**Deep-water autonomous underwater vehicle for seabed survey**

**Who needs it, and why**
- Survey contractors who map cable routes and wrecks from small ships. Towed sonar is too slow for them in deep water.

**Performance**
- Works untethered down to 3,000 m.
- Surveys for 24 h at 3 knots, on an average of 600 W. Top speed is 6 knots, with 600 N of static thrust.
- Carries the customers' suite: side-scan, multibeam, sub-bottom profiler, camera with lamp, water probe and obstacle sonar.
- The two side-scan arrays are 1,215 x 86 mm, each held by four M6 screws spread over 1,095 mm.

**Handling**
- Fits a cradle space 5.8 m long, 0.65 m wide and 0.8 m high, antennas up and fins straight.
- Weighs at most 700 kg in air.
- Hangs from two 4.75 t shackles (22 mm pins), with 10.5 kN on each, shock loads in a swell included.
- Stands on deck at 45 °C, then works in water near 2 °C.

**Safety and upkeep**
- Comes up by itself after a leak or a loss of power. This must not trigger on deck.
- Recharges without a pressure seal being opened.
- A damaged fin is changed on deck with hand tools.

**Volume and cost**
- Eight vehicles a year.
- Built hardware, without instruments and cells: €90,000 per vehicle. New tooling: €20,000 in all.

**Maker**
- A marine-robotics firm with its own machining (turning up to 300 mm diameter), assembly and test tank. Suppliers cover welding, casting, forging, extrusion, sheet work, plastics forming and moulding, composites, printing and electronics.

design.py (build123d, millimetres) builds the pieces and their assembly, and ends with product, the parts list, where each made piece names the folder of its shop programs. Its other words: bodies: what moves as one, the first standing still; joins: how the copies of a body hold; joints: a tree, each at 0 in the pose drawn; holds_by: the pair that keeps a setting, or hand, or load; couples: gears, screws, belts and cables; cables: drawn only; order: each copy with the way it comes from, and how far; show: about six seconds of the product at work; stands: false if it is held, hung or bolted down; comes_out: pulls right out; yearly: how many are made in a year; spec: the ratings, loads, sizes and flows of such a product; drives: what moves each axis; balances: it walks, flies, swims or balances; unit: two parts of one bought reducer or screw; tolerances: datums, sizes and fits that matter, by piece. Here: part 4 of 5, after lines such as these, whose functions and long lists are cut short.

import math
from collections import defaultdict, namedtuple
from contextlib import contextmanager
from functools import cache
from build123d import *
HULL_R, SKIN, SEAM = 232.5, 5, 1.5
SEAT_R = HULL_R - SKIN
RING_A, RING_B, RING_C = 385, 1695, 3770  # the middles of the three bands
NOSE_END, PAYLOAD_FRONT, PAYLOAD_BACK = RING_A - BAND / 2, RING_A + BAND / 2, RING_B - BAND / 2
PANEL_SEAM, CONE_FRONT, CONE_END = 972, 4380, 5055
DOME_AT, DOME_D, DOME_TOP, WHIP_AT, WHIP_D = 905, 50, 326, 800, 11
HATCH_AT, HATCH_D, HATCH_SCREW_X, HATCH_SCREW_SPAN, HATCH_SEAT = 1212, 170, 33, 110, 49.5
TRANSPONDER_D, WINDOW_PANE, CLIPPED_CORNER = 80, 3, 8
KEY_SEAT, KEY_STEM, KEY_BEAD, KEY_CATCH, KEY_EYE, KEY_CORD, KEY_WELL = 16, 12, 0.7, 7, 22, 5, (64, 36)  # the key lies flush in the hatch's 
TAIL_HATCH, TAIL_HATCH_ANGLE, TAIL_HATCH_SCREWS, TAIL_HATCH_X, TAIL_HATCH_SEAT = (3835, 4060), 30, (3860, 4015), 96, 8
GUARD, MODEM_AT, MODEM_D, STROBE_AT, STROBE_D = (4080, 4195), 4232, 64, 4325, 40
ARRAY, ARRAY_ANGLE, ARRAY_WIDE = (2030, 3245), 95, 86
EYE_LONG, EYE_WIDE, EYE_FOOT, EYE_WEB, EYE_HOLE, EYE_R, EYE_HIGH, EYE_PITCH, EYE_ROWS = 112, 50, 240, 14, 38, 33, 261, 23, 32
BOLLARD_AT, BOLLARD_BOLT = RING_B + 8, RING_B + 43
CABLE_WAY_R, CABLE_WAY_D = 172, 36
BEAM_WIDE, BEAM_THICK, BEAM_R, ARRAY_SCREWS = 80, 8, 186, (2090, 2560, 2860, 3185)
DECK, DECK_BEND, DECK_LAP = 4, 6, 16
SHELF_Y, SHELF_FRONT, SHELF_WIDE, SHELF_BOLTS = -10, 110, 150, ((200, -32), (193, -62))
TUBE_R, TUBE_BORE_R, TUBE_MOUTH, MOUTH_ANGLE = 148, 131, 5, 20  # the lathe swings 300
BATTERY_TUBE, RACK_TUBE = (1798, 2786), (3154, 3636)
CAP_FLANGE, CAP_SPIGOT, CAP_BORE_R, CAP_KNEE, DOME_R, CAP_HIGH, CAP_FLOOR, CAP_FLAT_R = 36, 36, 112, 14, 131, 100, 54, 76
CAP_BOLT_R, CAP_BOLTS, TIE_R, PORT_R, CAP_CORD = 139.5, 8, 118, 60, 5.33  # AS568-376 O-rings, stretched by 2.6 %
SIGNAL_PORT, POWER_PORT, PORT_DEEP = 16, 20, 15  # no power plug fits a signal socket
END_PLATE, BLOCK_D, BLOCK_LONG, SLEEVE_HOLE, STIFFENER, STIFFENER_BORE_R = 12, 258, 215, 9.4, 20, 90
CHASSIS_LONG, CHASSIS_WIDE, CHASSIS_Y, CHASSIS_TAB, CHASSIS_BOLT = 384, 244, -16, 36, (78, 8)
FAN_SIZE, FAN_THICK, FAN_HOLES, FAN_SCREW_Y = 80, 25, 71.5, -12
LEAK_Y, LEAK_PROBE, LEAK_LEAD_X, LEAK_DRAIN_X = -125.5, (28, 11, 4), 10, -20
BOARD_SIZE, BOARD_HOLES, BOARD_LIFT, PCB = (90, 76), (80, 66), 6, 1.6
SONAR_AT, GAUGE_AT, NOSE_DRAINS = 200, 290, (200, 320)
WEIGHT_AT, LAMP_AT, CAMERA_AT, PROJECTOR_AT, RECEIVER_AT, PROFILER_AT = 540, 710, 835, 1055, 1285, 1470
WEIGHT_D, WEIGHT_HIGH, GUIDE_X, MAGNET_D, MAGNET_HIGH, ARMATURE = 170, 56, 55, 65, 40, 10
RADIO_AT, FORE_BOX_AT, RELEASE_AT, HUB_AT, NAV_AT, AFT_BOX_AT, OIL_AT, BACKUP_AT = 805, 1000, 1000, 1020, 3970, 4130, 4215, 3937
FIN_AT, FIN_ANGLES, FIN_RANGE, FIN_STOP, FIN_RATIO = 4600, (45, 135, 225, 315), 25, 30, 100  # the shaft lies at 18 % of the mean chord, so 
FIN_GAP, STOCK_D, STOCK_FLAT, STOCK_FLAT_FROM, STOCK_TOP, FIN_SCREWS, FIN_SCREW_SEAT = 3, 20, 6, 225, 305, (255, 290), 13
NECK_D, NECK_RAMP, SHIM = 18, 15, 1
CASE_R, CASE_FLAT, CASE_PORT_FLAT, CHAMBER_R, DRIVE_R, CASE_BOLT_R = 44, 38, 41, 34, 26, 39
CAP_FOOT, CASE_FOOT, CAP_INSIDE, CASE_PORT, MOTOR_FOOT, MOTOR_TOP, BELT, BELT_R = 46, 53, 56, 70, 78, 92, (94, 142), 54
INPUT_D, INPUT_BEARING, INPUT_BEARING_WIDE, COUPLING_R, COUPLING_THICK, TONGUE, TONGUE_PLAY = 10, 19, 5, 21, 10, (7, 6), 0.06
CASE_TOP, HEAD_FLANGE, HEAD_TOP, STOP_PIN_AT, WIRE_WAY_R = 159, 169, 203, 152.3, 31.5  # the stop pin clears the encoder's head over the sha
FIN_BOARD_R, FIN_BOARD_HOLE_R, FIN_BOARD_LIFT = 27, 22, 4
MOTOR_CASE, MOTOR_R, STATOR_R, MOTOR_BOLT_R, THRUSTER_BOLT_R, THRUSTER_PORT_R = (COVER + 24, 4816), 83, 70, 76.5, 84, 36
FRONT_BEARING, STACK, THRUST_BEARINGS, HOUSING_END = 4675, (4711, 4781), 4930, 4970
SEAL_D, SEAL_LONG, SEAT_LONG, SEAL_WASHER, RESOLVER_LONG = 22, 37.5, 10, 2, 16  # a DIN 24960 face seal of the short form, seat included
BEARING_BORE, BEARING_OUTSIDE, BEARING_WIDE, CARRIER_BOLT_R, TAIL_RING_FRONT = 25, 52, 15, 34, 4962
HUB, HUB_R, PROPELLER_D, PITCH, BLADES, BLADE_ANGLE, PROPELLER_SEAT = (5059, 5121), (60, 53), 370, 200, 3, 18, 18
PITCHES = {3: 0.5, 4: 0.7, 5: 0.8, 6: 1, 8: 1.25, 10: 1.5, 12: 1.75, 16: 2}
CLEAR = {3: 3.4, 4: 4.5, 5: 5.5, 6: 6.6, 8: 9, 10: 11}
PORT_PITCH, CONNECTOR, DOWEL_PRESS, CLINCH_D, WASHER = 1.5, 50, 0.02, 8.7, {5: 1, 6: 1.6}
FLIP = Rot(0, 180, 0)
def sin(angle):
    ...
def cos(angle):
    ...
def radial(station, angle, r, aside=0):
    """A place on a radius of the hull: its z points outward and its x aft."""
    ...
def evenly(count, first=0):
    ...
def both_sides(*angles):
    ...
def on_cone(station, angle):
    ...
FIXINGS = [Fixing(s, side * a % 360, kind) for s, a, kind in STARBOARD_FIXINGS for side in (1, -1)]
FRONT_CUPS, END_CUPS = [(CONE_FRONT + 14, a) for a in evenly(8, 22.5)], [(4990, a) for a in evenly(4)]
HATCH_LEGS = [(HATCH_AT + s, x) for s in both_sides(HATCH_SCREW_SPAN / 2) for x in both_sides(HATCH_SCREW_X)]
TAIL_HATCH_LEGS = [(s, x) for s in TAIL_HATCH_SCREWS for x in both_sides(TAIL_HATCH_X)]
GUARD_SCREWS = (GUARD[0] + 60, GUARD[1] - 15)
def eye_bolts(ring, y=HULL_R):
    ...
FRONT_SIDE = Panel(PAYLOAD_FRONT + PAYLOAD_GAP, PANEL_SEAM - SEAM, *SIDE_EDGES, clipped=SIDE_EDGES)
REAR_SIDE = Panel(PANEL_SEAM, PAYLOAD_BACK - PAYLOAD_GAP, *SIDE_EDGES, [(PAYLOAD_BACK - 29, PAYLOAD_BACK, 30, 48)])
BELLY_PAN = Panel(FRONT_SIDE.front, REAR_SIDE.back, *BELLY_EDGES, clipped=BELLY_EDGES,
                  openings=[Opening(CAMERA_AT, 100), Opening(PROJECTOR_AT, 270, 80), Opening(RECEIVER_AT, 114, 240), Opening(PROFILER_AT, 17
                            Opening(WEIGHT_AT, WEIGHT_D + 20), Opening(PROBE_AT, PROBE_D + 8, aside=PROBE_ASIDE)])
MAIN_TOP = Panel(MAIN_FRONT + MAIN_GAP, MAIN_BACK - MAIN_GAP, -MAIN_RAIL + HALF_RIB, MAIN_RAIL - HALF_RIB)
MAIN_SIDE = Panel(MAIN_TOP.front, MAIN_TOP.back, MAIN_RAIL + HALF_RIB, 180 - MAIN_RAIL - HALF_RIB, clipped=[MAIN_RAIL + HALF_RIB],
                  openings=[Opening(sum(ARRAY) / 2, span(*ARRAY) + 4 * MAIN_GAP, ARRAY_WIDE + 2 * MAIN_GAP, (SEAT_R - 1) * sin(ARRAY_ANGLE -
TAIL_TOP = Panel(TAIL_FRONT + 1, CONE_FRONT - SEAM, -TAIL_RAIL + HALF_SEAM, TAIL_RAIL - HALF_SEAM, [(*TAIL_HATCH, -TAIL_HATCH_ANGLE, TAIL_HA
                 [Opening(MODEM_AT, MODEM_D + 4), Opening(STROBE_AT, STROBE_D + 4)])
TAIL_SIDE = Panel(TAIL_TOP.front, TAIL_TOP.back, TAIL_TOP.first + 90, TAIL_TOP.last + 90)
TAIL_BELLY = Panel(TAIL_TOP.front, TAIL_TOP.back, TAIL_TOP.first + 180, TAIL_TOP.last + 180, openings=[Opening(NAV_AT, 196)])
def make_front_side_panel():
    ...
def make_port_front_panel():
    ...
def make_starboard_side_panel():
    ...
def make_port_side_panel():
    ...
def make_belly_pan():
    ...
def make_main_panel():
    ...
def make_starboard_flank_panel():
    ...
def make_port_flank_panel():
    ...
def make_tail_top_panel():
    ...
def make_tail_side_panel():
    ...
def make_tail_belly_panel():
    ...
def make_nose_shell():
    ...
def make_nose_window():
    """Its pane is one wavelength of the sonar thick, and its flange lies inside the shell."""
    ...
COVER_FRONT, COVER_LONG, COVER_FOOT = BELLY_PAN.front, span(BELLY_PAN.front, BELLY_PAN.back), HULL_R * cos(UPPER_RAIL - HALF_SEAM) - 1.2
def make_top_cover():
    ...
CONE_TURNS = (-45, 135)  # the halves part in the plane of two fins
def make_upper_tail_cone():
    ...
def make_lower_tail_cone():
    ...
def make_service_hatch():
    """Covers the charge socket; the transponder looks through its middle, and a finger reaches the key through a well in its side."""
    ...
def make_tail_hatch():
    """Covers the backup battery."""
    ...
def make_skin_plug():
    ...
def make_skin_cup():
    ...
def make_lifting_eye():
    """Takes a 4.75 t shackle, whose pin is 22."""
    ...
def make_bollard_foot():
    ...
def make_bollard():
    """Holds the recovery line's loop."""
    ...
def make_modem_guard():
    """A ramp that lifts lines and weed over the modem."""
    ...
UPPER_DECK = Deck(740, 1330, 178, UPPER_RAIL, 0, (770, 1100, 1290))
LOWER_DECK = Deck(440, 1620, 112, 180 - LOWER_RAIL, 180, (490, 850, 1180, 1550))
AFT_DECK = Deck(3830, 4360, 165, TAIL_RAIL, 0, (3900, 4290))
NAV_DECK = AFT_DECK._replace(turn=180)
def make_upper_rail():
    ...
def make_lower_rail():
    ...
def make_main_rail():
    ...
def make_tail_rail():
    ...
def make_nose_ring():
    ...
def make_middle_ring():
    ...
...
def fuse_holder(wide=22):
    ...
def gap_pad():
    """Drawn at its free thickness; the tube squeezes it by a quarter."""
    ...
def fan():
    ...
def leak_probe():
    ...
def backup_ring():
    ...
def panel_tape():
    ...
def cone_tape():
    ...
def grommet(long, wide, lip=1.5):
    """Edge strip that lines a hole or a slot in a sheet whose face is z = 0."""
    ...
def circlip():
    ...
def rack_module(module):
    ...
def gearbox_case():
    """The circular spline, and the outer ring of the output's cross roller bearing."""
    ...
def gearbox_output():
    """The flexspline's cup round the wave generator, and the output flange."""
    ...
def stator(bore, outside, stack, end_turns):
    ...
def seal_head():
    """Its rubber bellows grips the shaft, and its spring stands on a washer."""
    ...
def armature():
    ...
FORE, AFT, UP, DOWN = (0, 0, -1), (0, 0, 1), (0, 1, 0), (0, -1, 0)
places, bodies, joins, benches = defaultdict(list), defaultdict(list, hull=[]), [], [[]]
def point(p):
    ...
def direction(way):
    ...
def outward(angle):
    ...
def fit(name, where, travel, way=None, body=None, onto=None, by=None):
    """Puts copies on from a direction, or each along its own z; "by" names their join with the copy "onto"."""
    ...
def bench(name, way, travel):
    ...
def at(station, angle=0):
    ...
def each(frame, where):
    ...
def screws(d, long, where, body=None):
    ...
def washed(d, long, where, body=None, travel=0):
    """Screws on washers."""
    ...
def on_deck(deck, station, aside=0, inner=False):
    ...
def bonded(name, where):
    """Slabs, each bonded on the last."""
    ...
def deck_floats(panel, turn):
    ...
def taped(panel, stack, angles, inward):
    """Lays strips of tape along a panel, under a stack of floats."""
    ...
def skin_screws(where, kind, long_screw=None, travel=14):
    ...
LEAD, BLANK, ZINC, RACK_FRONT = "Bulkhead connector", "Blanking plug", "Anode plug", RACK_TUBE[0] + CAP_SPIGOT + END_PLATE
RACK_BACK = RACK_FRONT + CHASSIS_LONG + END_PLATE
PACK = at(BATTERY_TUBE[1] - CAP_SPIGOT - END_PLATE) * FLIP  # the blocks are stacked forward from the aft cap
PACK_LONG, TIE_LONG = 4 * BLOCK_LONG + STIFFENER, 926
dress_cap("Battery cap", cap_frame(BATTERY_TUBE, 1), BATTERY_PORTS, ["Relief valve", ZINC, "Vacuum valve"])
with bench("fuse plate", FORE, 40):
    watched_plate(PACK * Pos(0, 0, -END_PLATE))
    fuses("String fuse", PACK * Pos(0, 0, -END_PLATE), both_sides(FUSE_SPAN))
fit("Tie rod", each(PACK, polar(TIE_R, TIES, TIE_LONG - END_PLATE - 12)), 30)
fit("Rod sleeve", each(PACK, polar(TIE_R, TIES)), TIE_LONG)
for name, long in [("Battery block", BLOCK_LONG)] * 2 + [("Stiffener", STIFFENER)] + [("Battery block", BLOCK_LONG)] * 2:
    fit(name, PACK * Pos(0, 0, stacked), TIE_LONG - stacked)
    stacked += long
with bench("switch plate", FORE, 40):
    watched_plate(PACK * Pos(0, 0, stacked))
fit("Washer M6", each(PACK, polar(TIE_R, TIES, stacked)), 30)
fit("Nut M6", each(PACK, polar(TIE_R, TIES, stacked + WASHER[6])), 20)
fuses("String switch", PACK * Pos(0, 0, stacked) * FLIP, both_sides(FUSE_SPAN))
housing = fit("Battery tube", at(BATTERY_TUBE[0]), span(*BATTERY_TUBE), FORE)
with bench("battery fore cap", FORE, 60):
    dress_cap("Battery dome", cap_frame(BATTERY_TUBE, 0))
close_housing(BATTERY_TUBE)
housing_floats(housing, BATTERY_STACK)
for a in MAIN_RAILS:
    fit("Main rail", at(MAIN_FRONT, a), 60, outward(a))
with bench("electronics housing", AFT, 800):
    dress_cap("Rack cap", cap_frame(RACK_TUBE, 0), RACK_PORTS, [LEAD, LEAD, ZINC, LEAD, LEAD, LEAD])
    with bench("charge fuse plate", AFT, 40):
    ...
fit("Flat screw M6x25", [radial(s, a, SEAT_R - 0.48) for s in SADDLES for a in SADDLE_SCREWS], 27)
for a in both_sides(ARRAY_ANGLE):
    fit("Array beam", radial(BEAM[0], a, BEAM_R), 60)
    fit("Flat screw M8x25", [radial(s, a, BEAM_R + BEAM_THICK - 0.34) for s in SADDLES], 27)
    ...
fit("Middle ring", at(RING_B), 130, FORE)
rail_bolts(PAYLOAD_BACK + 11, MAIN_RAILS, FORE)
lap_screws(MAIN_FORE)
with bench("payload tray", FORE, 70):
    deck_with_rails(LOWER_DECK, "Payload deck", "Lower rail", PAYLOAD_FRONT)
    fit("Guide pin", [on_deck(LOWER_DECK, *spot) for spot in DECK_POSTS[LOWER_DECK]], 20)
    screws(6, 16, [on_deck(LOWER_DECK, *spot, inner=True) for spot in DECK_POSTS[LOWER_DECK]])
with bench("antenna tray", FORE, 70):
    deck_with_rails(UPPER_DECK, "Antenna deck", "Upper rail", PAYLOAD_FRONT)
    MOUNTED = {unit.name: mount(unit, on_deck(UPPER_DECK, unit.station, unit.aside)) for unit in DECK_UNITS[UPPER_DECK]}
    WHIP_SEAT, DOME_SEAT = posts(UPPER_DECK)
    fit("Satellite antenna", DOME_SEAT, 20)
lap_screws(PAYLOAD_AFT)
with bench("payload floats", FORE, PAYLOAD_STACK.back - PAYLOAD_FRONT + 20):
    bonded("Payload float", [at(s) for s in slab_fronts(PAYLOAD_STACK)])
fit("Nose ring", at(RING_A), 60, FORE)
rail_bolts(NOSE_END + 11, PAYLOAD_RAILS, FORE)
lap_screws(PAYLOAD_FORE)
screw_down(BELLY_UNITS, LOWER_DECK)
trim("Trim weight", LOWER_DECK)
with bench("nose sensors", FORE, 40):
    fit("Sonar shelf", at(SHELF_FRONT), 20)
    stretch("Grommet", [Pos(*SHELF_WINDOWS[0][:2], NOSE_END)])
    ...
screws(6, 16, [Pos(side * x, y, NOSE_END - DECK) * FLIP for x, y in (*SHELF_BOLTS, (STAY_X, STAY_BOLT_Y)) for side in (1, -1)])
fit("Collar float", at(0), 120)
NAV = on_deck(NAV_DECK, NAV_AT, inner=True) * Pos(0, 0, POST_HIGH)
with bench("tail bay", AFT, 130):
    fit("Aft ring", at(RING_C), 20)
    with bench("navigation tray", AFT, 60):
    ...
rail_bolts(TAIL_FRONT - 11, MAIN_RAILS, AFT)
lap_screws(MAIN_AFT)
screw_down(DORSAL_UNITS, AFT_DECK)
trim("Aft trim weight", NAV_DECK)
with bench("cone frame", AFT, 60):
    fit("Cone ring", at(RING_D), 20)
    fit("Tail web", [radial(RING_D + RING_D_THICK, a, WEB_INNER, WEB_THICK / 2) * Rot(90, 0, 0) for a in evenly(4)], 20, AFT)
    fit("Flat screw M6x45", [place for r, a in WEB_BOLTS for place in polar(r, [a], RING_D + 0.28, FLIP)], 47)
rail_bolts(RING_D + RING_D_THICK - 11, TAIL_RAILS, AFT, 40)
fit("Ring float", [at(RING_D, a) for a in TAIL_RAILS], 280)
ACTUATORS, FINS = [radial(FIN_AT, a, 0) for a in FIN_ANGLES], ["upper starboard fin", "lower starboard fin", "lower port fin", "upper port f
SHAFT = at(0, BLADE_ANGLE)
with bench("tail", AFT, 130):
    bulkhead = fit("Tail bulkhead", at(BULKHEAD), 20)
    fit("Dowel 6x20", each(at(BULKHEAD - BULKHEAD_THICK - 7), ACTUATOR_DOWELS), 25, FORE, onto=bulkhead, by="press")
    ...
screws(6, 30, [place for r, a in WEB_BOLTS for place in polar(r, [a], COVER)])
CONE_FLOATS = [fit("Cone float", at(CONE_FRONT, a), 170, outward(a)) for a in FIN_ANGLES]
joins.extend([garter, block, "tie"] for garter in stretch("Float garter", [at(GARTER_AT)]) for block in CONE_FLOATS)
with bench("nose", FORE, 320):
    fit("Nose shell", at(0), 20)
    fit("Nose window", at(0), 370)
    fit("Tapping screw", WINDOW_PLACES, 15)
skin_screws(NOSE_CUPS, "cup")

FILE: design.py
fit("Top cover", at(COVER_FRONT), 150, UP)
fit("Front side panel", at(FRONT_SIDE.front), 40, outward(75))
fit("Port front panel", at(FRONT_SIDE.front), 40, outward(-75))
fit("Starboard side panel", at(REAR_SIDE.front), 40, outward(75))
fit("Port side panel", at(REAR_SIDE.front), 40, outward(-75))
fit("Belly pan", at(BELLY_PAN.front), 150, DOWN)
for a in (0, 180):
    with bench(f"main panel at {a}", outward(a), 170):
        tapes = taped(fit("Main panel", at(MAIN_TOP.front, a), 20), SHORT_STACK, [a - 25, a + 25], outward(a + 180))
        with bench(f"short floats at {a}", outward(a + 180), 130):
            slabs = bonded("Short float", [at(s, a) for s in slab_fronts(SHORT_STACK)])
        joins.extend([block, tape, "glue"] for block in slabs for tape in tapes)
    with bench(f"tail side panel at {a + 90}", outward(a + 90), 240):
        tapes = taped(fit("Tail side panel", at(TAIL_SIDE.front, a), 20), TAIL_STACK, [a + 70, a + 110], outward(a - 90))
        with bench(f"tail floats at {a + 90}", outward(a - 90), 130):
            slabs = bonded("Tail float", [at(s, a) for s in slab_fronts(TAIL_STACK)])
            for s, bed in zip(slab_fronts(CORE_STACK), slabs[-2:]):
                fit("Core float", at(s + slab(CORE_STACK)) * FLIP if a else at(s), 20, outward(a - 90), onto=bed, by="glue")
        joins.extend([block, tape, "glue"] for k, block in enumerate(slabs) for tape in tapes[k // 3 * 2:][:2])
fit("Starboard flank panel", at(MAIN_SIDE.front), 50, outward(ARRAY_ANGLE))
fit("Port flank panel", at(MAIN_SIDE.front), 50, outward(-ARRAY_ANGLE))
with bench("tail top", UP, 130):
    deck_floats(fit("Tail top panel", at(TAIL_TOP.front), 20), 0)
    fit("Modem guard", radial(GUARD[0], 0, HULL_R), 20)
    fit("Tapping screw", [radial(s, 0, SEAT_R - 0.05) * FLIP for s in GUARD_SCREWS], 15)
with bench("tail belly", DOWN, 80):
    deck_floats(fit("Tail belly panel", at(TAIL_BELLY.front), 20), 180)
for name, a in zip(("Upper tail cone", "Lower tail cone"), CONE_TURNS):
    with bench(name.lower(), outward(a), 340):
        shell = fit(name, at(CONE_FRONT, a), 20)
        tapes = fit("Cone tape", [at(0, a + off) for off in both_sides(45)], 200, outward(a + 180), onto=shell, by="glue")
        with bench(name.lower() + " floats", outward(a + 180), 200):
            courses = [fit("Stern float", at(0, a), 20)]
            for course in ("Middle stern float", "Aft stern float"):
                courses.append(fit(course, at(0, a), 20, onto=courses[-1], by="glue"))
        joins.extend([course, tape, "glue"] for course in courses[1:] for tape in tapes)
skin_screws([on_cone(s, a) for s, a in FRONT_CUPS], "cup")
skin_screws([on_cone(s, a) for s, a in END_CUPS], "cup", "Tail ring screw", 22)
for kind in ("plug", "dark plug", "cup", "pale cup"):
    skin_screws([radial(f.station, f.angle, HULL_R) for f in FIXINGS if f.kind == kind], kind)
BUTTONS = [radial(f.station, f.angle, HULL_R) for f in FIXINGS if f.kind == "button"]
fit("Cover washer", BUTTONS, 5)
fit("Button screw M6x16", [place * Pos(0, 0, 1.6) for place in BUTTONS], 18)
fit("Service hatch", at(HATCH_AT), 70, UP)
skin_screws([on_deck(UPPER_DECK, *leg) * Pos(0, 0, HATCH_SEAT) for leg in HATCH_LEGS], "plug", "Hatch screw", 66)
fit("Key", on_deck(UPPER_DECK, KEY_SWITCH.station, KEY_SWITCH.aside) * Pos(0, 0, KEY_SEAT), 40, onto=MOUNTED[KEY_SWITCH.name], by="snap")
fit("Tail hatch", at(TAIL_HATCH[0]), 80, UP)
washed(6, 20, [on_deck(AFT_DECK, *leg) * Pos(0, 0, TAIL_HATCH_SEAT) for leg in TAIL_HATCH_LEGS], travel=70)

# Fittings, fins, propeller and drop weight
for station in (RING_A, RING_C):
    fit("Lifting eye", radial(station, 0, 0), 20)
    fit("Button screw M8x25", eye_bolts(station, EYE_FOOT), 27)
fit("Bollard foot", radial(BOLLARD_AT, 0, HULL_R), 20)
fit("Bollard", radial(BOLLARD_AT, 0, HULL_R + 4), 20)
screws(8, 30, [radial(BOLLARD_AT, 0, HULL_R + 13)])
screws(8, 20, [radial(BOLLARD_BOLT, 0, HULL_R + 4)])
fit("Whip antenna", WHIP_SEAT, 60)
for frame, fin in zip(ACTUATORS, FINS):
    fit("Fin", frame, 130, body=fin)
    fit("Flat screw M6x20", each(frame, fin_screws(FIN_SCREW_SEAT - 0.28)), 24, body=fin)
fit("Thrust washer", at(HUB[0] - 2), 100, body="propeller")
fit("Propeller key", SHAFT, 12, outward(BLADE_ANGLE), "propeller")
fit("Propeller", SHAFT, 100, body="propeller")
fit("Hub washer", at(HUB[1]), 30, body="propeller")
fit("Nut M12", at(HUB[1] + 5), 30, body="propeller")
fit("Spinner", at(0), 30, body="propeller")
screws(6, 25, [at(SPINNER_SEAT)], "propeller")
WEIGHT = on_deck(LOWER_DECK, WEIGHT_AT) * Pos(0, 0, MAGNET_HIGH + ARMATURE)
with bench("drop weight", DOWN, 100):
    fit("Drop weight", WEIGHT, 20, body="drop weight")
    fit("Magnet armature", WEIGHT, 20, UP, "drop weight")
    fit("Flat screw M8x25", WEIGHT * Pos(0, 0, 0.49 - ARMATURE) * FLIP, 27, body="drop weight")


# ================================================================ Electrics
# 100 V   four battery blocks, two strings, each with a switch and a fuse of 40 A -> 12 V and 24 V converters, and contactor -> thruster drive (35 A, 70 A peak) and 48 V converter
#  48 V   converter, 10 A -> tail cable -> aft junction box -> four fin driver boards (2.5 A peak each), on the vehicle computer's CAN. Each makes 5 V for its encoder and Hall sensors
#  24 V   converter, 16 A -> power board's fused outlets: payload hub and its sensors, sonar transceiver, inertial unit, log, modem, transponder, radio unit, safety board
#  12 V   converter, 12 A -> computers, Ethernet switch, fan
# Thruster stator: thruster drive, by 3 x 6 mm2 and power connectors of 80 A. Its resolver has a cable of its own, also along the tail bay's port side
# Fin stators, their Hall sensors and the encoders: the driver board in each actuator, by an oil-filled hose from the aft junction box. No axis has a brake
# Key, pulled from outside, by the fore junction box and the upper port channel: one pole closes the string switches, one enables the converters, one feeds the contactor's coil
# Without the key all drives stop and nothing outside the battery housing is live. On a leak or when the watchdog lapses, the safety board drops the contactor and its magnet line
# Release controller: if that line goes dead deeper than 5 m, it pulses the release magnet from its own cells. On deck and under the crane it can't
# Without main power: the backup battery, charged from 24 V, feeds the flasher; transponder and radio unit run on their own cells, and the satellite antenna, which rises with the bow, flashes
# Inertial unit, Doppler log, modem, transponder and battery monitors: vehicle computer. Flank arrays: sonar transceiver
# Antennas: radio unit beside them, by two short 50 ohm leads. It has its own Ethernet line to the switch, by the fore junction box
# Charge socket, by the upper starboard channel: Ethernet switch, and the strings through a fuse of 25 A and the charge relay. It is dead until the charger's pilot pins close relay and string switches
# Survey sensors and obstacle sonar: Ethernet ports of the payload hub. Depth gauge and water probe: its serial ports, read by the vehicle computer. One hybrid cable feeds it, by the lower port channel
cables = []
POWER, SIGNAL, HOSE, LIVE = "orange rubber", "black rubber", "clear", "red plastic"


def cable(d, finish, *corners, frame=Location()):
    """Runs straight from corner to corner, and takes each at a radius of 3.1 diameters."""
    corners = [(frame * Pos(tuple(corner))).position for corner in corners]
    ways = [(b - a).normalized() for a, b in zip(corners, corners[1:])]
    through = [(corners[0], ways[0])]
    for corner, before, after in zip(corners[1:], ways, ways[1:]):
        lead = max(3.1 * d * math.tan(math.radians(before.get_angle(after)) / 2), d)
        through += [(corner - before * lead, before), (corner + after * lead, after)]
    through.append((corners[-1], ways[-1]))
    cables.append({"d": d, "finish": finish, "through": [["hull", point(p), direction(way)] for p, way in through]})


def spot(r, angle, station):
    return Vector(r * sin(angle), r * cos(angle), station)


def run(x, y, *stations):
    return [(x, y, s) for s in stations]


FORE_PLUGS, AFT_PLUGS, BATTERY_PLUGS = RACK_TUBE[0] - CAP_HIGH - CONNECTOR, RACK_TUBE[1] + CAP_HIGH + CONNECTOR, BATTERY_TUBE[1] + CAP_HIGH + CONNECTOR
FORE_GLAND_Y, AFT_GLAND_Y, GLAND_REACH = UPPER_DECK.height + 18, AFT_DECK.height - DECK - 18, 57
NAV_Y, OIL_Y, THRUSTER_PLUGS, LOFT_Y = NAV.position.Y, DECK - NAV_DECK.height + 56, COVER_BOSS - CONNECTOR, UPPER_DECK.height + 10


def to_tail(port):
    return spot(PORT_R, port, AFT_PLUGS), spot(PORT_R, port, AFT_PLUGS + 25)


def past_battery(port, channel, station):
    """Along the channel under a main rail, and through the middle ring."""
    turn = ARRAY_PLUG - 2
    return spot(PORT_R, port, FORE_PLUGS), spot(PORT_R, port, turn), spot(112, channel, turn), spot(CABLE_WAY_R, channel, turn), spot(CABLE_WAY_R, channel, station)


def plug(unit, k=0, deck=LOWER_DECK):
    aft, aside, high, _ = unit.plugs[k]
    return (on_deck(deck, unit.station + aft, unit.aside + aside) * Pos(0, 0, high)).position


def belly(aside, deep, *stations):
    """Points under the payload deck."""
    return run(-aside, -LOWER_DECK.height - deep, *stations)


# Between the housings, and aft of them. Each battery lead has a loop, so that its plugs can be drawn
for side in (1, -1):
    start, end = spot(PORT_R, side * BATTERY_POWER, BATTERY_PLUGS), spot(PORT_R, side * RACK_POWER, FORE_PLUGS)
    cable(12, POWER, start, (start.X, start.Y, FORE_PLUGS - 4), (side * 34, -34, FORE_PLUGS - 4), (end.X, -34, BATTERY_PLUGS - 12), (end.X, end.Y, BATTERY_PLUGS - 12), end)
    cable(8, SIGNAL, spot(PORT_R, side * 112.5, FORE_PLUGS), spot(PORT_R, side * 112.5, ARRAY_PLUG), spot(120, side * ARRAY_ANGLE, ARRAY_PLUG),
          spot(BEAM_R + BEAM_THICK - 40, side * ARRAY_ANGLE, ARRAY_PLUG))
cable(13, POWER, *to_tail(-RACK_POWER), *run(-88, 60, 3900, 4040), *run(-THRUSTER_PORT_R, 0, 4125, THRUSTER_PLUGS))
cable(8, SIGNAL, *to_tail(247.5), *run(-88, -30, 3900, 4050), *run(0, 0, 4135, THRUSTER_PLUGS))
cable(11, POWER, *to_tail(RACK_POWER), (24, 56, 3840), *run(36, AFT_GLAND_Y, 3910, AFT_BOX_AT - GLAND_REACH))
cable(8, SIGNAL, *to_tail(67.5), *run(0, NAV_Y + 93, 3845, NAV_AT - 100))
cable(7, SIGNAL, *run(0, NAV_Y - 27, NAV_AT + 102, NAV_AT + 132), *run(0, NAV_Y + 93, NAV_AT + 132, NAV_AT + 100))
for x, end in ((12, MODEM_AT - 30), (-12, BACKUP_AT + 60)):
    cable(6, SIGNAL, *run(x, AFT_GLAND_Y, AFT_BOX_AT - GLAND_REACH, MODEM_WAY[0]), *run(x, AFT_DECK.height + 22, MODEM_WAY[0], end))
cable(5, SIGNAL, *[(x, AFT_DECK.height + 15, s) for x, s in ((-34, BACKUP_AT + 60), (-34, 4030), (-37, 4100), (-37, 4275), (-12, STROBE_AT - 16))])
for a, x in zip(FIN_ANGLES, (12, 36, -36, -12)):
    lower = cos(a) < 0
    dive = CORE_STACK.back + (7 if lower else 21)
    cable(9, HOSE, *run(x, AFT_GLAND_Y, AFT_BOX_AT + GLAND_REACH, dive), *run(math.copysign(66, x), 10, dive) * lower, spot(CASE_PORT, a, dive), spot(CASE_PORT, a, FIN_AT - CASE_PORT_FLAT - 25))
cable(8, HOSE, (50, OIL_Y + 42, 4135), *run(THRUSTER_PORT_R, 0, 4135, COVER_BOSS - 30))
cable(8, HOSE, (-66, OIL_Y + 39, 4135), (-66, 50, 4135), (-30, 100, 4135), (-30, AFT_GLAND_Y - 18, 4135))

# Ahead of them: under the payload deck, each lead goes round to its plug with slack
HUB_FORE, HUB_AFT = ([plug(PAYLOAD_HUB, first + k) for k in range(6)] for first in (0, 6))
cable(12, SIGNAL, *past_battery(202.5, 240, PAYLOAD_BACK - 10), *belly(147, 30, LOWER_DECK.back - 20, 1200), HUB_AFT[5] + (0, 0, 25), HUB_AFT[5])
cable(8, SIGNAL, HUB_AFT[1], HUB_AFT[1] + (0, 0, 25), *belly(126, 12, 1200), *belly(126, 20, 1392), plug(RECEIVER) + (0, 0, 28), plug(RECEIVER))
cable(8, SIGNAL, HUB_AFT[4], HUB_AFT[4] + (0, 0, 25), *belly(126, 32, 1200, PROFILER_AT), plug(PROFILER))
cable(6, SIGNAL, plug(RECEIVER, 1), plug(PROJECTOR) + (34, 0, 0), plug(PROJECTOR))

cable(5, SIGNAL, HUB_AFT[3], *belly(86, 40, 1207), *belly(RELEASE.aside, 40, 1207), plug(RELEASE, 1))
cable(6, SIGNAL, plug(RELEASE), plug(RELEASE) - (0, 0, 30), *belly(-75, 24, 680), plug(MAGNET) + (0, 0, 35), plug(MAGNET))
for gland, unit, aside in ((0, CAMERA, 92), (1, LAMP, 108)):
    cable(6, SIGNAL, HUB_FORE[gland], *belly(aside, 20, unit.station), plug(unit))
cable(6, SIGNAL, HUB_FORE[2], HUB_FORE[2] - (0, 0, 30), plug(PROBE) + (0, 0, 30), plug(PROBE))
for gland, d, aside, turn, x, y, end in ((3, 8, 64, 424, -45, SHELF_Y + 60, SONAR_AT + 115), (5, 5, 86, 402, GAUGE.aside, SHELF_Y - DECK - 28, GAUGE_AT + 40)):
    cable(d, SIGNAL, HUB_FORE[gland], HUB_FORE[gland] - (0, 0, 30), *belly(aside, 38, 720, turn), *run(x, y, turn, end))

# On the antenna deck
cable(12, POWER, *past_battery(67.5, 60, PAYLOAD_BACK - 15), *run(SOCKET.aside, LOFT_Y, PAYLOAD_BACK - 15, HATCH_AT + 17))
cable(11, SIGNAL, *past_battery(292.5, 300, PAYLOAD_BACK - 15), *run(-62, LOFT_Y, PAYLOAD_BACK - 15, 1400), *run(-84, LOFT_Y, 1300, 1140), *run(-36, FORE_GLAND_Y, 1085, FORE_BOX_AT + GLAND_REACH))
cable(5, SIGNAL, *run(KEY_SWITCH.aside, LOFT_Y, HATCH_AT - 17, 1148), *run(-12, FORE_GLAND_Y, 1095, FORE_BOX_AT + GLAND_REACH))
cable(1.5, "red rubber", *[(KEY_SWITCH.aside + x, UPPER_DECK.height + y, HATCH_AT + s) for x, y, s in ((0, KEY_SEAT + 1.5, 11), (0, KEY_SEAT + 1.5, 90), (0, 5, 90), (0, 5, 17))])  # the key's lanyard
cable(6, SIGNAL, *run(0, FORE_GLAND_Y, HATCH_AT - 40, 1150), *run(12, FORE_GLAND_Y, 1100, FORE_BOX_AT + GLAND_REACH))
DOME_SOCKET, RADIO_SOCKET = (plug(RADIO, k, UPPER_DECK) for k in (0, 1))
cable(6, SIGNAL, RADIO_SOCKET, RADIO_SOCKET + (0, 0, 20), *run(-36, FORE_GLAND_Y, FORE_BOX_AT - GLAND_REACH - 18, FORE_BOX_AT - GLAND_REACH))
cable(4, SIGNAL, (-18, DOME_SEAT.position.Y, DOME_AT), (-18, DOME_SOCKET.Y, DOME_AT), DOME_SOCKET + (0, 0, 15), DOME_SOCKET)
cable(4, SIGNAL, (-8, WHIP_SEAT.position.Y + 4, WHIP_AT), (RADIO.aside, WHIP_SEAT.position.Y + 4, WHIP_AT), (RADIO.aside, UPPER_DECK.height + RADIO_COAX, WHIP_AT))

# In the battery housing: each string's plus to its switch, its fuse and on to its connector, and its minus straight there
for side in (1, -1):
    face, contact, switch = -END_PLATE, spot(PORT_R, side * BATTERY_POWER, 12 - END_PLATE - CAP_SPIGOT - CAP_HIGH), PACK_LONG + END_PLATE + 14
    cable(7, LIVE, *run(side * 62, 56, PACK_LONG, switch), (side * 62, CHASSIS_BOLT[1] + 18, switch), frame=PACK)
    cable(7, LIVE, (side * 42, CHASSIS_BOLT[1] + 18, switch), (side * 42, 52, switch), *run(side * 8, 66, switch, face - 14), (side * FUSE_SPAN, 66, face - 14), (side * FUSE_SPAN, CHASSIS_BOLT[1] + 11, face - 14), frame=PACK)
    cable(3, SIGNAL, (side * FUSE_SPAN, CHASSIS_BOLT[1], switch + 12), (side * FUSE_SPAN, CHASSIS_BOLT[1], switch + 30), *run(side * 11, 54, switch + 30, face - 30), contact + (0, 5, 50), contact + (0, 5, 0), frame=PACK)
    cable(7, LIVE, *run(side * FUSE_SPAN, CHASSIS_BOLT[1], face - 26, face - 46), contact + (side * 3, 0, 48), contact + (side * 3, 0, 0), frame=PACK)
    cable(7, SIGNAL, (side * 16, 30, 0), (side * 16, 30, face - 20), contact + (-side * 4, 0, 50), contact + (-side * 4, 0, 0), frame=PACK)
    watched = PACK_LONG + END_PLATE / 2 if side > 0 else -END_PLATE / 2  # a leak probe at each end
    probe = [(LEAK_LEAD_X, y, watched) for y in (LEAK_Y, -80)]
    onward = [(LEAK_LEAD_X, -60, PACK_LONG + 30), *run(0, 46, PACK_LONG + 30, face - 20)] if side > 0 else [(0, -70, face - 40)]
    cable(3, SIGNAL, *probe, *onward, contact + (0, -5, 50), contact + (0, -5, 0), frame=PACK)
cable(3, SIGNAL, (-8, 39.5, BLOCK_LONG / 2), *run(-5, 47, BLOCK_LONG / 2 - 20, face - 20), contact + (0, -5, 50), contact + (0, -5, 0), frame=PACK)  # the monitors' bus


# In the electronics housing
def terminal(module, along=0, aside=0):
    """A module's terminal, and the point of the wiring lane above it."""
    top = CHASSIS_Y + DECK * (module.side > 0) + module.side * (module.high + 6 if module in MODULES else BOARD_LIFT + PCB + 10)
    return [(module.aside + aside, y, RACK_FRONT + module.along + along) for y in (top, 76 if module.side > 0 else -90)]


def contact_of(end, port):
    return [spot(PORT_R, port, RACK_TUBE[end] + (2 * end - 1) * z) for z in (CAP_FLOOR - 14, CAP_HIGH - 12)]


def feed(d, finish, end, port, lane, aside=0):
    """From a terminal, through a window of the end plate, to a connector of the front (0) or aft (1) cap."""
    x, y, _ = lane[1]
    way, plate = 2 * end - 1, RACK_TUBE[end] + (1 - 2 * end) * (CAP_SPIGOT + END_PLATE)
    window = (math.copysign(52, x), 0.92 * y) if y < 0 else (0.8 * x, 0.9 * y)
    cable(d, finish, *lane, *run(window[0] + aside, window[1], plate - way * 8, plate + way * 48), *(p + (aside, 0, 0) for p in contact_of(end, port)))


def patch(d, finish, a, b, slot=None):
    """Between two terminals; through a slot of the chassis if they lie on either side of it."""
    cable(d, finish, *a, *([(slot[0], lane[1][1], RACK_FRONT + slot[1]) for lane in (a, b)] if slot else []), *b[::-1])


feed(8, LIVE, 0, 22.5, terminal(CONTACTOR, -18, 3))
feed(8, LIVE, 0, 337.5, terminal(CONTACTOR, -18, -3))
FUSE_TOP = RACK_FRONT - END_PLATE - FUSE_HIGH
patch(5, LIVE, terminal(CONTACTOR, -10), terminal(CHARGE_RELAY, 20), (0, CHASSIS_SLOTS[1] + 20))
cable(6, LIVE, *terminal(CHARGE_RELAY, -20), *run(-30, -70, RACK_FRONT + 10, FUSE_TOP + 13), (-10, CHASSIS_BOLT[1] - 32, FUSE_TOP + 13), (-10, CHASSIS_BOLT[1] - 11, FUSE_TOP + 13))
cable(6, LIVE, *run(10, CHASSIS_BOLT[1], FUSE_TOP, FUSE_TOP - 18), *contact_of(0, 67.5))
feed(4, SIGNAL, 0, 67.5, terminal(NETWORK, 24))
feed(3, SIGNAL, 0, 67.5, terminal(CHARGE_RELAY, -8))
for source, string in ((292.5, -RACK_POWER), (67.5, RACK_POWER), (-RACK_POWER, RACK_POWER)):  # the loop that closes the string switches
    cable(3, SIGNAL, *contact_of(0, source)[::-1], *contact_of(0, string))
feed(3, SIGNAL, 0, 22.5, terminal(VEHICLE_PC, -30))
feed(3, SIGNAL, 0, 337.5, terminal(SAFETY_BOARD, -37, -14))
cable(3, SIGNAL, *terminal(SAFETY_BOARD, -37, -14), *[(LEAK_LEAD_X, y, RACK_FRONT - END_PLATE / 2) for y in (-90, LEAK_Y)])
feed(3, SIGNAL, 0, 292.5, terminal(CONVERTER_12, -30))
feed(3, LIVE, 0, 292.5, terminal(POWER_BOARD, -36, -18))
feed(3, SIGNAL, 0, 292.5, terminal(VEHICLE_PC, -36))
feed(4, SIGNAL, 0, 292.5, terminal(NETWORK, -22))
feed(3, SIGNAL, 0, 292.5, terminal(SAFETY_BOARD, -37, 14))
feed(4, SIGNAL, 0, 112.5, terminal(SONAR_UNIT, 25))
feed(4, SIGNAL, 0, 247.5, terminal(SONAR_UNIT, 0))
feed(4, SIGNAL, 0, 202.5, terminal(NETWORK, -28))
feed(3, LIVE, 0, 202.5, terminal(SAFETY_BOARD, -37))
for outlet in (18, 6):
    feed(4, LIVE, 0, 202.5, terminal(POWER_BOARD, -36, outlet))
for phase in (-1, 0, 1):
    feed(5, POWER, 1, -RACK_POWER, terminal(DRIVE, 28 + 8 * phase), 5 * phase)
feed(4, SIGNAL, 1, 247.5, terminal(DRIVE, -8))
feed(5, LIVE, 1, 22.5, terminal(CONVERTER_48, 25))
feed(3, LIVE, 1, 22.5, terminal(POWER_BOARD, -36, -18))
feed(3, SIGNAL, 1, 22.5, terminal(VEHICLE_PC, 38))
feed(4, LIVE, 1, 67.5, terminal(POWER_BOARD, -36, -18))
feed(4, SIGNAL, 1, 67.5, terminal(VEHICLE_PC, 30))
patch(8, LIVE, terminal(CONTACTOR, 18, -3), terminal(DRIVE, -34, -3))
for along, converter in ((-4, CONVERTER_12), (2, CONVERTER_24), (12, CONVERTER_48)):
    patch(4, LIVE, terminal(CONTACTOR, along), terminal(converter, -20))
patch(3, SIGNAL, terminal(CONVERTER_12, -28), terminal(CONVERTER_24, -30))
cable(3, LIVE, *terminal(CONVERTER_12, 32), *run(-20, 60, RACK_BACK - 30, RACK_BACK + 12), (-20, FAN_SCREW_Y + (FAN_SIZE - FAN_HOLES) / 2, RACK_BACK + 12))
patch(4, LIVE, terminal(CONVERTER_24, 10), terminal(POWER_BOARD, 37))
for k, module in enumerate((VEHICLE_PC, PAYLOAD_PC, NETWORK)):
    patch(3, LIVE, terminal(CONVERTER_12, 10 * k - 5), terminal(module, 26), (0, CHASSIS_SLOTS[0] + 8 * k - 20))
patch(3, LIVE, terminal(POWER_BOARD, -36, -6), terminal(SONAR_UNIT, -25), (0, CHASSIS_SLOTS[1]))
patch(3, LIVE, terminal(POWER_BOARD, -20, -30), terminal(SAFETY_BOARD, 0, 28), (0, CHASSIS_SLOTS[0] - 28))
patch(3, SIGNAL, terminal(POWER_BOARD, 0, 30), terminal(VEHICLE_PC, 0), (0, CHASSIS_SLOTS[0] + 12))
patch(3, SIGNAL, terminal(CONTACTOR, -12, 4), terminal(SAFETY_BOARD, 36), (0, CHASSIS_SLOTS[0] + 20))
patch(3, SIGNAL, terminal(DRIVE, -20), terminal(VEHICLE_PC, 10), (0, CHASSIS_SLOTS[1] - 20))
patch(3, SIGNAL, terminal(SAFETY_BOARD, 0, -28), terminal(VEHICLE_PC, -20))
for k, module in enumerate((VEHICLE_PC, PAYLOAD_PC, SONAR_UNIT)):
    patch(4, SIGNAL, terminal(NETWORK, 12 * k - 18), terminal(module, -10))

# In the actuators and the thruster
FIN_BOARD_TOP = CAP_INSIDE + FIN_BOARD_LIFT + PCB
for frame in ACTUATORS:
    cable(3, LIVE, (-CHAMBER_R, -3, CASE_PORT), (-16, -10, CASE_PORT + 2), (-16, -10, FIN_BOARD_TOP), frame=frame)
    cable(3, POWER, (0, 20, FIN_BOARD_TOP), (0, 20, MOTOR_FOOT - 4), frame=frame)
    cable(2, SIGNAL, (18, 10, FIN_BOARD_TOP), (18, 10, MOTOR_FOOT - 4), frame=frame)
    cable(1.8, SIGNAL, (-18, 10, FIN_BOARD_TOP), *run(-WIRE_WAY_R - 0.8, 0, MOTOR_FOOT - 8, GEAR_TOP + 7), (-25, 0, GEAR_TOP + 7), frame=frame)
for a in evenly(3):
    cable(5, POWER, *run(3 * sin(a) - THRUSTER_PORT_R, 3 * cos(a), COVER_BOSS + 12, STACK[0] - 16), (-44, 6 * sin(a), STACK[0] - 6))
cable(2, SIGNAL, (0, 0, COVER_BOSS + 12), (12.5, 0, RESOLVER_FRONT))


def copies(name, piece):
    return [place * piece for place in places[name]]


if __name__ == "__main__":
    assembly = Compound(children=[
        *copies("Nose shell", make_nose_shell()),  # Nose shell
        *copies("Nose window", make_nose_window()),  # Nose window
        *copies("Top cover", make_top_cover()),  # Top cover
        *copies("Front side panel", make_front_side_panel()),  # Front side panel
        *copies("Port front panel", make_port_front_panel()),  # Port front panel
        *copies("Starboard side panel", make_starboard_side_panel()),  # Starboard side panel
        *copies("Port side panel", make_port_side_panel()),  # Port side panel
        *copies("Belly pan", make_belly_pan()),  # Belly pan
        *copies("Main panel", make_main_panel()),  # Main panel
        *copies("Starboard flank panel", make_starboard_flank_panel()),  # Starboard flank panel
        *copies("Port flank panel", make_port_flank_panel()),  # Port flank panel
        *copies("Tail top panel", make_tail_top_panel()),  # Tail top panel
        *copies("Tail side panel", make_tail_side_panel()),  # Tail side panel
        *copies("Tail belly panel", make_tail_belly_panel()),  # Tail belly panel
        *copies("Upper tail cone", make_upper_tail_cone()),  # Upper tail cone
        *copies("Lower tail cone", make_lower_tail_cone()),  # Lower tail cone
        *copies("Service hatch", make_service_hatch()),  # Service hatch
        *copies("Tail hatch", make_tail_hatch()),  # Tail hatch
        *copies("Skin plug", make_skin_plug()),  # Skin plug
        *copies("Dark skin plug", make_skin_plug()),  # Dark skin plug
        *copies("Skin cup", make_skin_cup()),  # Skin cup
        *copies("Pale skin cup", make_skin_cup()),  # Pale skin cup
        *copies("Lifting eye", make_lifting_eye()),  # Lifting eye
        *copies("Bollard foot", make_bollard_foot()),  # Bollard foot
        *copies("Bollard", make_bollard()),  # Bollard
        *copies("Modem guard", make_modem_guard()),  # Modem guard
        *copies("Nose ring", make_nose_ring()),  # Nose ring
        *copies("Middle ring", make_middle_ring()),  # Middle ring
        *copies("Aft ring", make_aft_ring()),  # Aft ring
        *copies("Cone ring", make_cone_ring()),  # Cone ring
        *copies("Upper rail", make_upper_rail()),  # Upper rail
        *copies("Lower rail", make_lower_rail()),  # Lower rail
        *copies("Main rail", make_main_rail()),  # Main rail
        *copies("Tail rail", make_tail_rail()),  # Tail rail
        *copies("Saddle", make_saddle()),  # Saddle
        *copies("Array beam", make_array_beam()),  # Array beam
        *copies("Antenna deck", make_antenna_deck()),  # Antenna deck
        *copies("Payload deck", make_payload_deck()),  # Payload deck
        *copies("Modem deck", make_modem_deck()),  # Modem deck
        *copies("Navigation deck", make_navigation_deck()),  # Navigation deck
        *copies("Sonar shelf", make_sonar_shelf()),  # Sonar shelf
        *copies("Shelf stay", make_shelf_stay()),  # Shelf stay
        *copies("Post", make_post()),  # Post
        *copies("Navigation plate", make_navigation_plate()),  # Navigation plate
        *copies("Tail web", make_tail_web()),  # Tail web
        *copies("Tail bulkhead", make_tail_bulkhead()),  # Tail bulkhead
        *copies("Long float", make_long_float()),  # Long float
        *copies("Short float", make_short_float()),  # Short float
        *copies("Flank float", make_flank_float()),  # Flank float
        *copies("Payload float", make_payload_float()),  # Payload float
        *copies("Collar float", make_collar_float()),  # Collar float
        *copies("Tail float", make_tail_float()),  # Tail float
        *copies("Core float", make_core_float()),  # Core float
        *copies("Deck float", make_deck_float()),  # Deck float
        *copies("Beam float", make_beam_float()),  # Beam float
        *copies("Ring float", make_ring_float()),  # Ring float
        *copies("Cone float", make_cone_float()),  # Cone float
        *copies("Stern float", make_stern_float()),  # Stern float
        *copies("Middle stern float", make_middle_stern_float()),  # Middle stern float
        *copies("Aft stern float", make_aft_stern_float()),  # Aft stern float
        *copies("Trim weight", make_trim_weight()),  # Trim weight
        *copies("Aft trim weight", make_aft_trim_weight()),  # Aft trim weight
        *copies("Battery tube", make_battery_tube()),  # Battery tube
        *copies("Rack tube", make_rack_tube()),  # Rack tube
        *copies("Battery cap", make_battery_cap()),  # Battery cap
        *copies("Battery dome", make_battery_dome()),  # Battery dome
        *copies("Rack cap", make_rack_cap()),  # Rack cap
        *copies("Stiffener", make_stiffener()),  # Stiffener
        *copies("End plate", make_end_plate()),  # End plate
        *copies("Chassis", make_chassis()),  # Chassis
        *copies("Heat shoe", make_heat_shoe()),  # Heat shoe
        *copies("Power board", make_power_board()),  # Power board
        *copies("Safety board", make_safety_board()),  # Safety board
        *copies("Fin driver board", make_fin_driver_board()),  # Fin driver board
        *copies("Fin", make_fin()),  # Fin
        *copies("Fin shaft", make_fin_shaft()),  # Fin shaft
        *copies("Fin coupling", make_fin_coupling()),  # Fin coupling
        *copies("Rotor shaft", make_rotor_shaft()),  # Rotor shaft
        *copies("Actuator case", make_actuator_case()),  # Actuator case
        *copies("Actuator cap", make_actuator_cap()),  # Actuator cap
        *copies("Actuator head", make_actuator_head()),  # Actuator head
        *copies("Fin bush", make_fin_bush()),  # Fin bush
        *copies("Motor cover", make_motor_cover()),  # Motor cover
        *copies("Motor case", make_motor_case()),  # Motor case
        *copies("Bearing housing", make_bearing_housing()),  # Bearing housing
        *copies("Seal carrier", make_seal_carrier()),  # Seal carrier
        *copies("Tail ring", make_tail_ring()),  # Tail ring
        *copies("Propeller shaft", make_propeller_shaft()),  # Propeller shaft
        *copies("Propeller", make_propeller()),  # Propeller
        *copies("Spinner", make_spinner()),  # Spinner
        *copies("Drop weight", make_drop_weight()),  # Drop weight
        *copies("Guide pin", make_guide_pin()),  # Guide pin
        *copies("Flank array", flank_array()),  # Flank array
        *copies("Obstacle sonar", obstacle_sonar()),  # Obstacle sonar
        *copies("Multibeam projector", footed(PROJECTOR, block(260, 64, 0, 100, 20))),  # Multibeam projector
        *copies("Multibeam receiver", footed(RECEIVER, block(110, 236, 0, HULL_R) & lying(2 * HULL_R, 200, -LOWER_DECK.height))),  # Multibeam receiver
        *copies("Sub-bottom profiler", footed(PROFILER, can(160, 98, 140))),  # Sub-bottom profiler
        *copies("Camera", footed(CAMERA, can(88, 108, 56))),  # Camera
        *copies("Lamp", footed(LAMP, can(68, 110, 48))),  # Lamp
        *copies("Payload hub", footed(PAYLOAD_HUB, block(150, 70, 0, 42))),  # Payload hub
        *copies("Water probe", water_probe()),  # Water probe
        *copies("Depth gauge", mounted(GAUGE, block(56, 20, 0, 16), lying(28, 80, 28))),  # Depth gauge
        *copies("Inertial unit", inertial_unit()),  # Inertial unit
        *copies("Doppler log", doppler_log()),  # Doppler log
        *copies("Transponder", mounted(TRANSPONDER, can(TRANSPONDER_D, HULL_R - UPPER_DECK.height - 1))),  # Transponder

        *copies("Acoustic modem", footed(MODEM, domed(MODEM_D, 110, 24))),  # Acoustic modem
        *copies("Flasher", footed(STROBE, domed(STROBE_D, 108, 19))),  # Flasher
        *copies("Satellite antenna", satellite_antenna()),  # Satellite antenna
        *copies("Whip antenna", whip_antenna()),  # Whip antenna
        *copies("Junction box", junction_box()),  # Junction box
        *copies("Charge socket", mounted(SOCKET, block(34, 26, 0, 18), can(20, 34))),  # Charge socket
        *copies("Key switch", key_switch()),  # Key switch
        *copies("Key", magnetic_key()),  # Key
        *copies("Backup battery", footed(BACKUP, block(120, 90, 0, 40))),  # Backup battery
        *copies("Oil compensator", mounted(COMPENSATORS[0], block(150, 30, 0, 18), lying(84, 200, 56))),  # Oil compensator
        *copies("Release magnet", footed(MAGNET, can(MAGNET_D, MAGNET_HIGH))),  # Release magnet
        *copies("Release controller", footed(RELEASE, lying(50, 130, 28))),  # Release controller
        *copies("Magnet armature", armature()),  # Magnet armature
        *copies("Anode", ring(CLEAR[6], 50, 0, 12)),  # Anode
        *copies("Battery block", battery_block()),  # Battery block
        *copies("String fuse", fuse_holder()),  # String fuse
        *copies("String switch", fuse_holder(36)),  # String switch
        *copies("Charge fuse", fuse_holder()),  # Charge fuse
        *copies("Fan", fan()),  # Fan
        *copies("Gap pad", gap_pad()),  # Gap pad
        *copies("Leak probe", leak_probe()),  # Leak probe
        *copies("Grommet", grommet(GROMMET_HOLE, GROMMET_HOLE)),  # Grommet
        *copies("Slot grommet", grommet(*CHASSIS_SLOT)),  # Slot grommet
        *copies("Float bed", ring(2 * TUBE_R + BOND, 2 * (TUBE_R + BED), 0, BED_WIDE)),  # Float bed
        *copies("Panel tape", panel_tape()),  # Panel tape
        *copies("Cone tape", cone_tape()),  # Cone tape
        *copies("Float garter", ring(2 * GARTER_SEAT, 2 * (GARTER_SEAT + GARTER[1]), 0, GARTER[0])),  # Float garter
        *copies("Thruster drive", rack_module(DRIVE)),  # Thruster drive
        *copies("Contactor", rack_module(CONTACTOR)),  # Contactor
        *copies("Converter 12 V", rack_module(CONVERTER_12)),  # Converter 12 V
        *copies("Converter 24 V", rack_module(CONVERTER_24)),  # Converter 24 V
        *copies("Converter 48 V", rack_module(CONVERTER_48)),  # Converter 48 V
        *copies("Vehicle computer", rack_module(VEHICLE_PC)),  # Vehicle computer
        *copies("Payload computer", rack_module(PAYLOAD_PC)),  # Payload computer
        *copies("Sonar transceiver", rack_module(SONAR_UNIT)),  # Sonar transceiver
        *copies("Charge relay", rack_module(CHARGE_RELAY)),  # Charge relay
        *copies("Radio unit", radio_unit()),  # Radio unit
        *copies("Ethernet switch", rack_module(NETWORK)),  # Ethernet switch
        *copies("Bulkhead connector", fitting(SIGNAL_PORT, 12, 22, 22, CONNECTOR)),  # Bulkhead connector
        *copies("Power connector", fitting(POWER_PORT, 12, 24, 23, CONNECTOR)),  # Power connector
        *copies("Blanking plug", fitting(16, 12, 22, 14, 18)),  # Blanking plug
        *copies("Vacuum valve", fitting(16, 12, 22, 18, 22)),  # Vacuum valve
        *copies("Relief valve", fitting(16, 12, 22, 20, 26)),  # Relief valve
        *copies("Anode plug", fitting(16, 12, 22, 22, 45)),  # Anode plug
        *copies("Oil fitting", fitting(16, 12, 20, 14, 30)),  # Oil fitting
        *copies("Hose fitting", fitting(12, 7, 15, 14, 25)),  # Hose fitting
        *copies("Bleed screw", flat_screw(6, 10)),  # Bleed screw
        *copies("Fin stator", stator(31, 2 * DRIVE_R - 0.04, (MOTOR_FOOT, MOTOR_TOP), 4)),  # Fin stator
        *copies("Fin rotor", ring(INPUT_D + 0.02, 30, MOTOR_FOOT - 1, MOTOR_TOP + 1)),  # Fin rotor
        *copies("Gearbox case", gearbox_case()),  # Gearbox case
        *copies("Gearbox input", keyed_ring(INPUT_D, 36, *INPUT_HUB, FIN_KEY)),  # Gearbox input
        *copies("Gearbox output", gearbox_output()),  # Gearbox output
        *copies("Rotor bearing inner", ring(INPUT_D, 12.9, 0, INPUT_BEARING_WIDE)),  # Rotor bearing inner
        *copies("Rotor bearing outer", ring(13, INPUT_BEARING, 0, INPUT_BEARING_WIDE)),  # Rotor bearing outer
        *copies("Encoder head", ring(2 * COUPLING_R + 1, 50, GEAR_TOP - 0.5, COLLAR[0] + 3)),  # Encoder head
        *copies("Encoder ring", ring(2 * COLLAR_R + 0.04, 2 * COUPLING_R, COLLAR[0], COLLAR[0] + 3)),  # Encoder ring
        *copies("Fin key", key(*FIN_KEY)),  # Fin key
        *copies("Stop pin", dowel(STOP_PIN_D, STOP_PIN_LONG)),  # Stop pin
        *copies("Circlip", circlip()),  # Circlip
        *copies("Shim washer", ring(NECK_D, 25, 0, SHIM)),  # Shim washer
        *copies("Thruster stator", stator(84, 2 * STATOR_R - 0.04, STACK, 15)),  # Thruster stator
        *copies("Thruster rotor", keyed_ring(30.02, 82, STACK[0] - 2, STACK[1] + 2, ROTOR_KEY)),  # Thruster rotor
        *copies("Rotor key", key(*ROTOR_KEY)),  # Rotor key
        *copies("Propeller key", key(*PROPELLER_KEY)),  # Propeller key
        *copies("Resolver stator", ring(23, 2 * RESOLVER_R - 0.04, 0, RESOLVER_LONG)),  # Resolver stator
        *copies("Resolver rotor", ring(12.02, 22, 0, RESOLVER_LONG)),  # Resolver rotor
        *copies("Front bearing inner", ring(BEARING_BORE, 33.6, 0, BEARING_WIDE)),  # Front bearing inner
        *copies("Front bearing outer", ring(33.7, BEARING_OUTSIDE, 0, BEARING_WIDE)),  # Front bearing outer
        *copies("Thrust bearing inner", ring(BEARING_BORE, 33.6, 0, BEARING_WIDE)),  # Thrust bearing inner
        *copies("Thrust bearing outer", ring(33.7, BEARING_OUTSIDE, 0, BEARING_WIDE)),  # Thrust bearing outer
        *copies("Bearing nut", turned((12.5, 0), (16, 0), (19, 1.5), (19, 7), (12.5, 7))),  # Bearing nut
        *copies("Seal head", seal_head()),  # Seal head
        *copies("Seal seat", turned((SEAL_D / 2 + 0.5, 0), (18.53, 0), (18.53, SEAT_LONG, 0.6), (SEAL_D / 2 + 0.5, SEAT_LONG))),  # Seal seat
        *copies("Seal washer", ring(SEAL_D + 0.1, 32, 0, SEAL_WASHER)),  # Seal washer
        *copies("Thrust washer", ring(PROPELLER_SEAT + 0.2, 44, 0, 2)),  # Thrust washer
        *copies("Hub washer", ring(13, 35, 0, 5)),  # Hub washer
        *copies("Rod sleeve", ring(6.2, 9, 0, PACK_LONG - 0.4)),  # Rod sleeve
        *copies("Cover washer", ring(6.4, 18, 0, 1.6)),  # Cover washer
        *copies("Board spacer", ring(3.2, 6, 0, FIN_BOARD_LIFT)),  # Board spacer
        *copies("Cap O-ring", o_ring(2 * CAP_GROOVE_R, CAP_CORD)),  # Cap O-ring
        *copies("Back-up ring", backup_ring()),  # Back-up ring
        *copies("Cover O-ring", o_ring(135, MOTOR_CORD)),  # Cover O-ring
        *copies("Housing O-ring", o_ring(129, MOTOR_CORD)),  # Housing O-ring
        *copies("Carrier O-ring", o_ring(48.5, CASE_CORD)),  # Carrier O-ring
        *copies("Actuator O-ring", o_ring(64.5, CASE_CORD)),  # Actuator O-ring
        *copies("Shaft seal", o_ring(STOCK_D - 1, 2.5)),  # Shaft seal
        *copies("Dowel 6x20", dowel(6, 20)),  # Dowel 6x20
        *copies("Standoff", ring(3, 4.2, 0, 10)),  # Standoff
        *copies("Tie rod", turned((0, -TIE_LONG), (3, -TIE_LONG, 0.6), (3, 0), (0, 0))),  # Tie rod
        *copies("Nut M6", lock_nut(6, 10, 5.2, 7)),  # Nut M6
        *copies("Nut M12", lock_nut(12, 18, 10.8, 14.4)),  # Nut M12
        *copies("Washer M5", ring(5.3, 10, 0, WASHER[5])),  # Washer M5
        *copies("Washer M6", ring(6.4, 12, 0, WASHER[6])),  # Washer M6
        *copies("Clinch nut", turned((3, -0.9), (CLINCH_D / 2, -0.9), (CLINCH_D / 2, 0), (5.5, 0), (5.5, 4), (3, 4))),  # Clinch nut
        *copies("Tapping screw", tapping_screw()),  # Tapping screw
        *copies("Skin screw", flat_screw(6, 12)),  # Skin screw
        *copies("Black skin screw", flat_screw(6, 12)),  # Black skin screw
        *copies("Tail ring screw", flat_screw(6, 20)),  # Tail ring screw
        *copies("Hatch screw", flat_screw(6, 60)),  # Hatch screw
        *copies("Lap screw", flat_screw(8, 25)),  # Lap screw
        *copies("Flat screw M4x12", flat_screw(4, 12)),  # Flat screw M4x12
        *copies("Flat screw M6x20", flat_screw(6, 20)),  # Flat screw M6x20
        *copies("Flat screw M6x25", flat_screw(6, 25)),  # Flat screw M6x25
        *copies("Flat screw M6x45", flat_screw(6, 45)),  # Flat screw M6x45
        *copies("Flat screw M8x25", flat_screw(8, 25)),  # Flat screw M8x25
        *copies("Button screw M6x16", button_screw(6, 16)),  # Button screw M6x16
        *copies("Button screw M8x25", button_screw(8, 25)),  # Button screw M8x25
        *copies("Black screw M6x40", cap_screw(6, 40)),  # Black screw M6x40
        *copies("Screw M3x6", cap_screw(3, 6)),  # Screw M3x6
        *copies("Screw M3x10", cap_screw(3, 10)),  # Screw M3x10
        *copies("Screw M3x30", cap_screw(3, 30)),  # Screw M3x30
        *copies("Screw M4x12", cap_screw(4, 12)),  # Screw M4x12
        *copies("Screw M4x16", cap_screw(4, 16)),  # Screw M4x16
        *copies("Screw M4x20", cap_screw(4, 20)),  # Screw M4x20
        *copies("Screw M4x35", cap_screw(4, 35)),  # Screw M4x35
        *copies("Screw M5x12", cap_screw(5, 12)),  # Screw M5x12
        *copies("Screw M5x16", cap_screw(5, 16)),  # Screw M5x16
        *copies("Screw M5x40", cap_screw(5, 40)),  # Screw M5x40
        *copies("Screw M5x50", cap_screw(5, 50)),  # Screw M5x50
        *copies("Screw M6x16", cap_screw(6, 16)),  # Screw M6x16
        *copies("Screw M6x20", cap_screw(6, 20)),  # Screw M6x20
        *copies("Screw M6x25", cap_screw(6, 25)),  # Screw M6x25
        *copies("Screw M6x30", cap_screw(6, 30)),  # Screw M6x30
        *copies("Screw M6x60", cap_screw(6, 60)),  # Screw M6x60
        *copies("Screw M8x20", cap_screw(8, 20)),  # Screw M8x20
        *copies("Screw M8x25", cap_screw(8, 25)),  # Screw M8x25
        *copies("Screw M8x30", cap_screw(8, 30)),  # Screw M8x30
        *copies("Screw M8x35", cap_screw(8, 35)),  # Screw M8x35
        *copies("Screw M10x40", cap_screw(10, 40)),  # Screw M10x40
        *copies("Screw M10x50", cap_screw(10, 50)),  # Screw M10x50
    ])

ALUMINIUM, SHEET, STAINLESS, ACETAL = "aluminium 6061-T6", "aluminium 5052-H32", "stainless steel 316", "acetal (POM)"
SKINS = "ABS"
HOUSINGS = "aluminium 7075-T6"  # the forgings are ordered over-aged, T73, which bears 300 MPa in the sea without stress corrosion
SYNTACTIC = "foam"  # rigid blocks of glass microspheres in epoxy, at FOAM_DENSITY
YELLOW, BLACK, GREY, ANODISED, FOAM = "#dcd61e paint", "#1c1c20 anodised", "#55585a anodised", "aluminium", "#e8b070 plastic"
A4 = {"material": STAINLESS, "finish": "stainless steel"}
REDUCER = "strain wave reducer, short type, size 17, 62 x 26.5, 100:1, 25 N m, 37 N m peak"


def made(folder, material, finish, **more):
    return {"folder": folder, "material": material, "finish": finish, **more}


def bought(name, **more):
    return {"bought": name, **more}


def thread(d, start, long, pitch=None, male=False):
    return {"male": male, "d": d, "pitch": pitch or PITCHES[d], "from": list(start), "to": [start[0], start[1], start[2] + long]}


PORT_THREAD = [thread(16, (0, 0, 0), -12, PORT_PITCH, True)]
FIN_AXES = [{"at": point((0, 0, FIN_AT)), "axis": direction(outward(a))} for a in FIN_ANGLES]


def steer(pitch, yaw):
    """The X tail mixes pitch and yaw on all four fins."""
    return {fin: round(pitch * math.copysign(1, sin(a)) + yaw * math.copysign(1, cos(a))) for fin, a in zip(FINS, FIN_ANGLES)}


product = {
    "name": "Exail deep-water autonomous underwater vehicle",
    "yearly": 8,
    "pieces": {
        "Nose shell": made("nose_shell", SKINS, YELLOW),
        "Nose window": made("nose_window", "PA12", "black plastic"),
        "Top cover": made("top_cover", SKINS, YELLOW),
        "Front side panel": made("front_side_panel", SKINS, YELLOW),
        "Port front panel": made("port_front_panel", SKINS, YELLOW),
        "Starboard side panel": made("starboard_side_panel", SKINS, YELLOW),
        "Port side panel": made("port_side_panel", SKINS, YELLOW),
        "Belly pan": made("belly_pan", SKINS, YELLOW),
        "Main panel": made("main_panel", SKINS, YELLOW),
        "Starboard flank panel": made("starboard_flank_panel", SKINS, YELLOW),
        "Port flank panel": made("port_flank_panel", SKINS, YELLOW),
        "Tail top panel": made("tail_top_panel", SKINS, YELLOW),
        "Tail side panel": made("tail_side_panel", SKINS, YELLOW),
        "Tail belly panel": made("tail_belly_panel", SKINS, YELLOW),
        "Upper tail cone": made("upper_tail_cone", SKINS, YELLOW),
        "Lower tail cone": made("lower_tail_cone", SKINS, YELLOW),
        "Service hatch": made("service_hatch", "PA12", YELLOW),
        "Tail hatch": made("tail_hatch", "PA12", YELLOW),
        "Skin plug": made("skin_plug", ACETAL, "#e6e48a plastic"),
        "Dark skin plug": made("skin_plug", ACETAL, "#4a5530 plastic"),
        "Skin cup": made("skin_cup", ACETAL, "black plastic"),
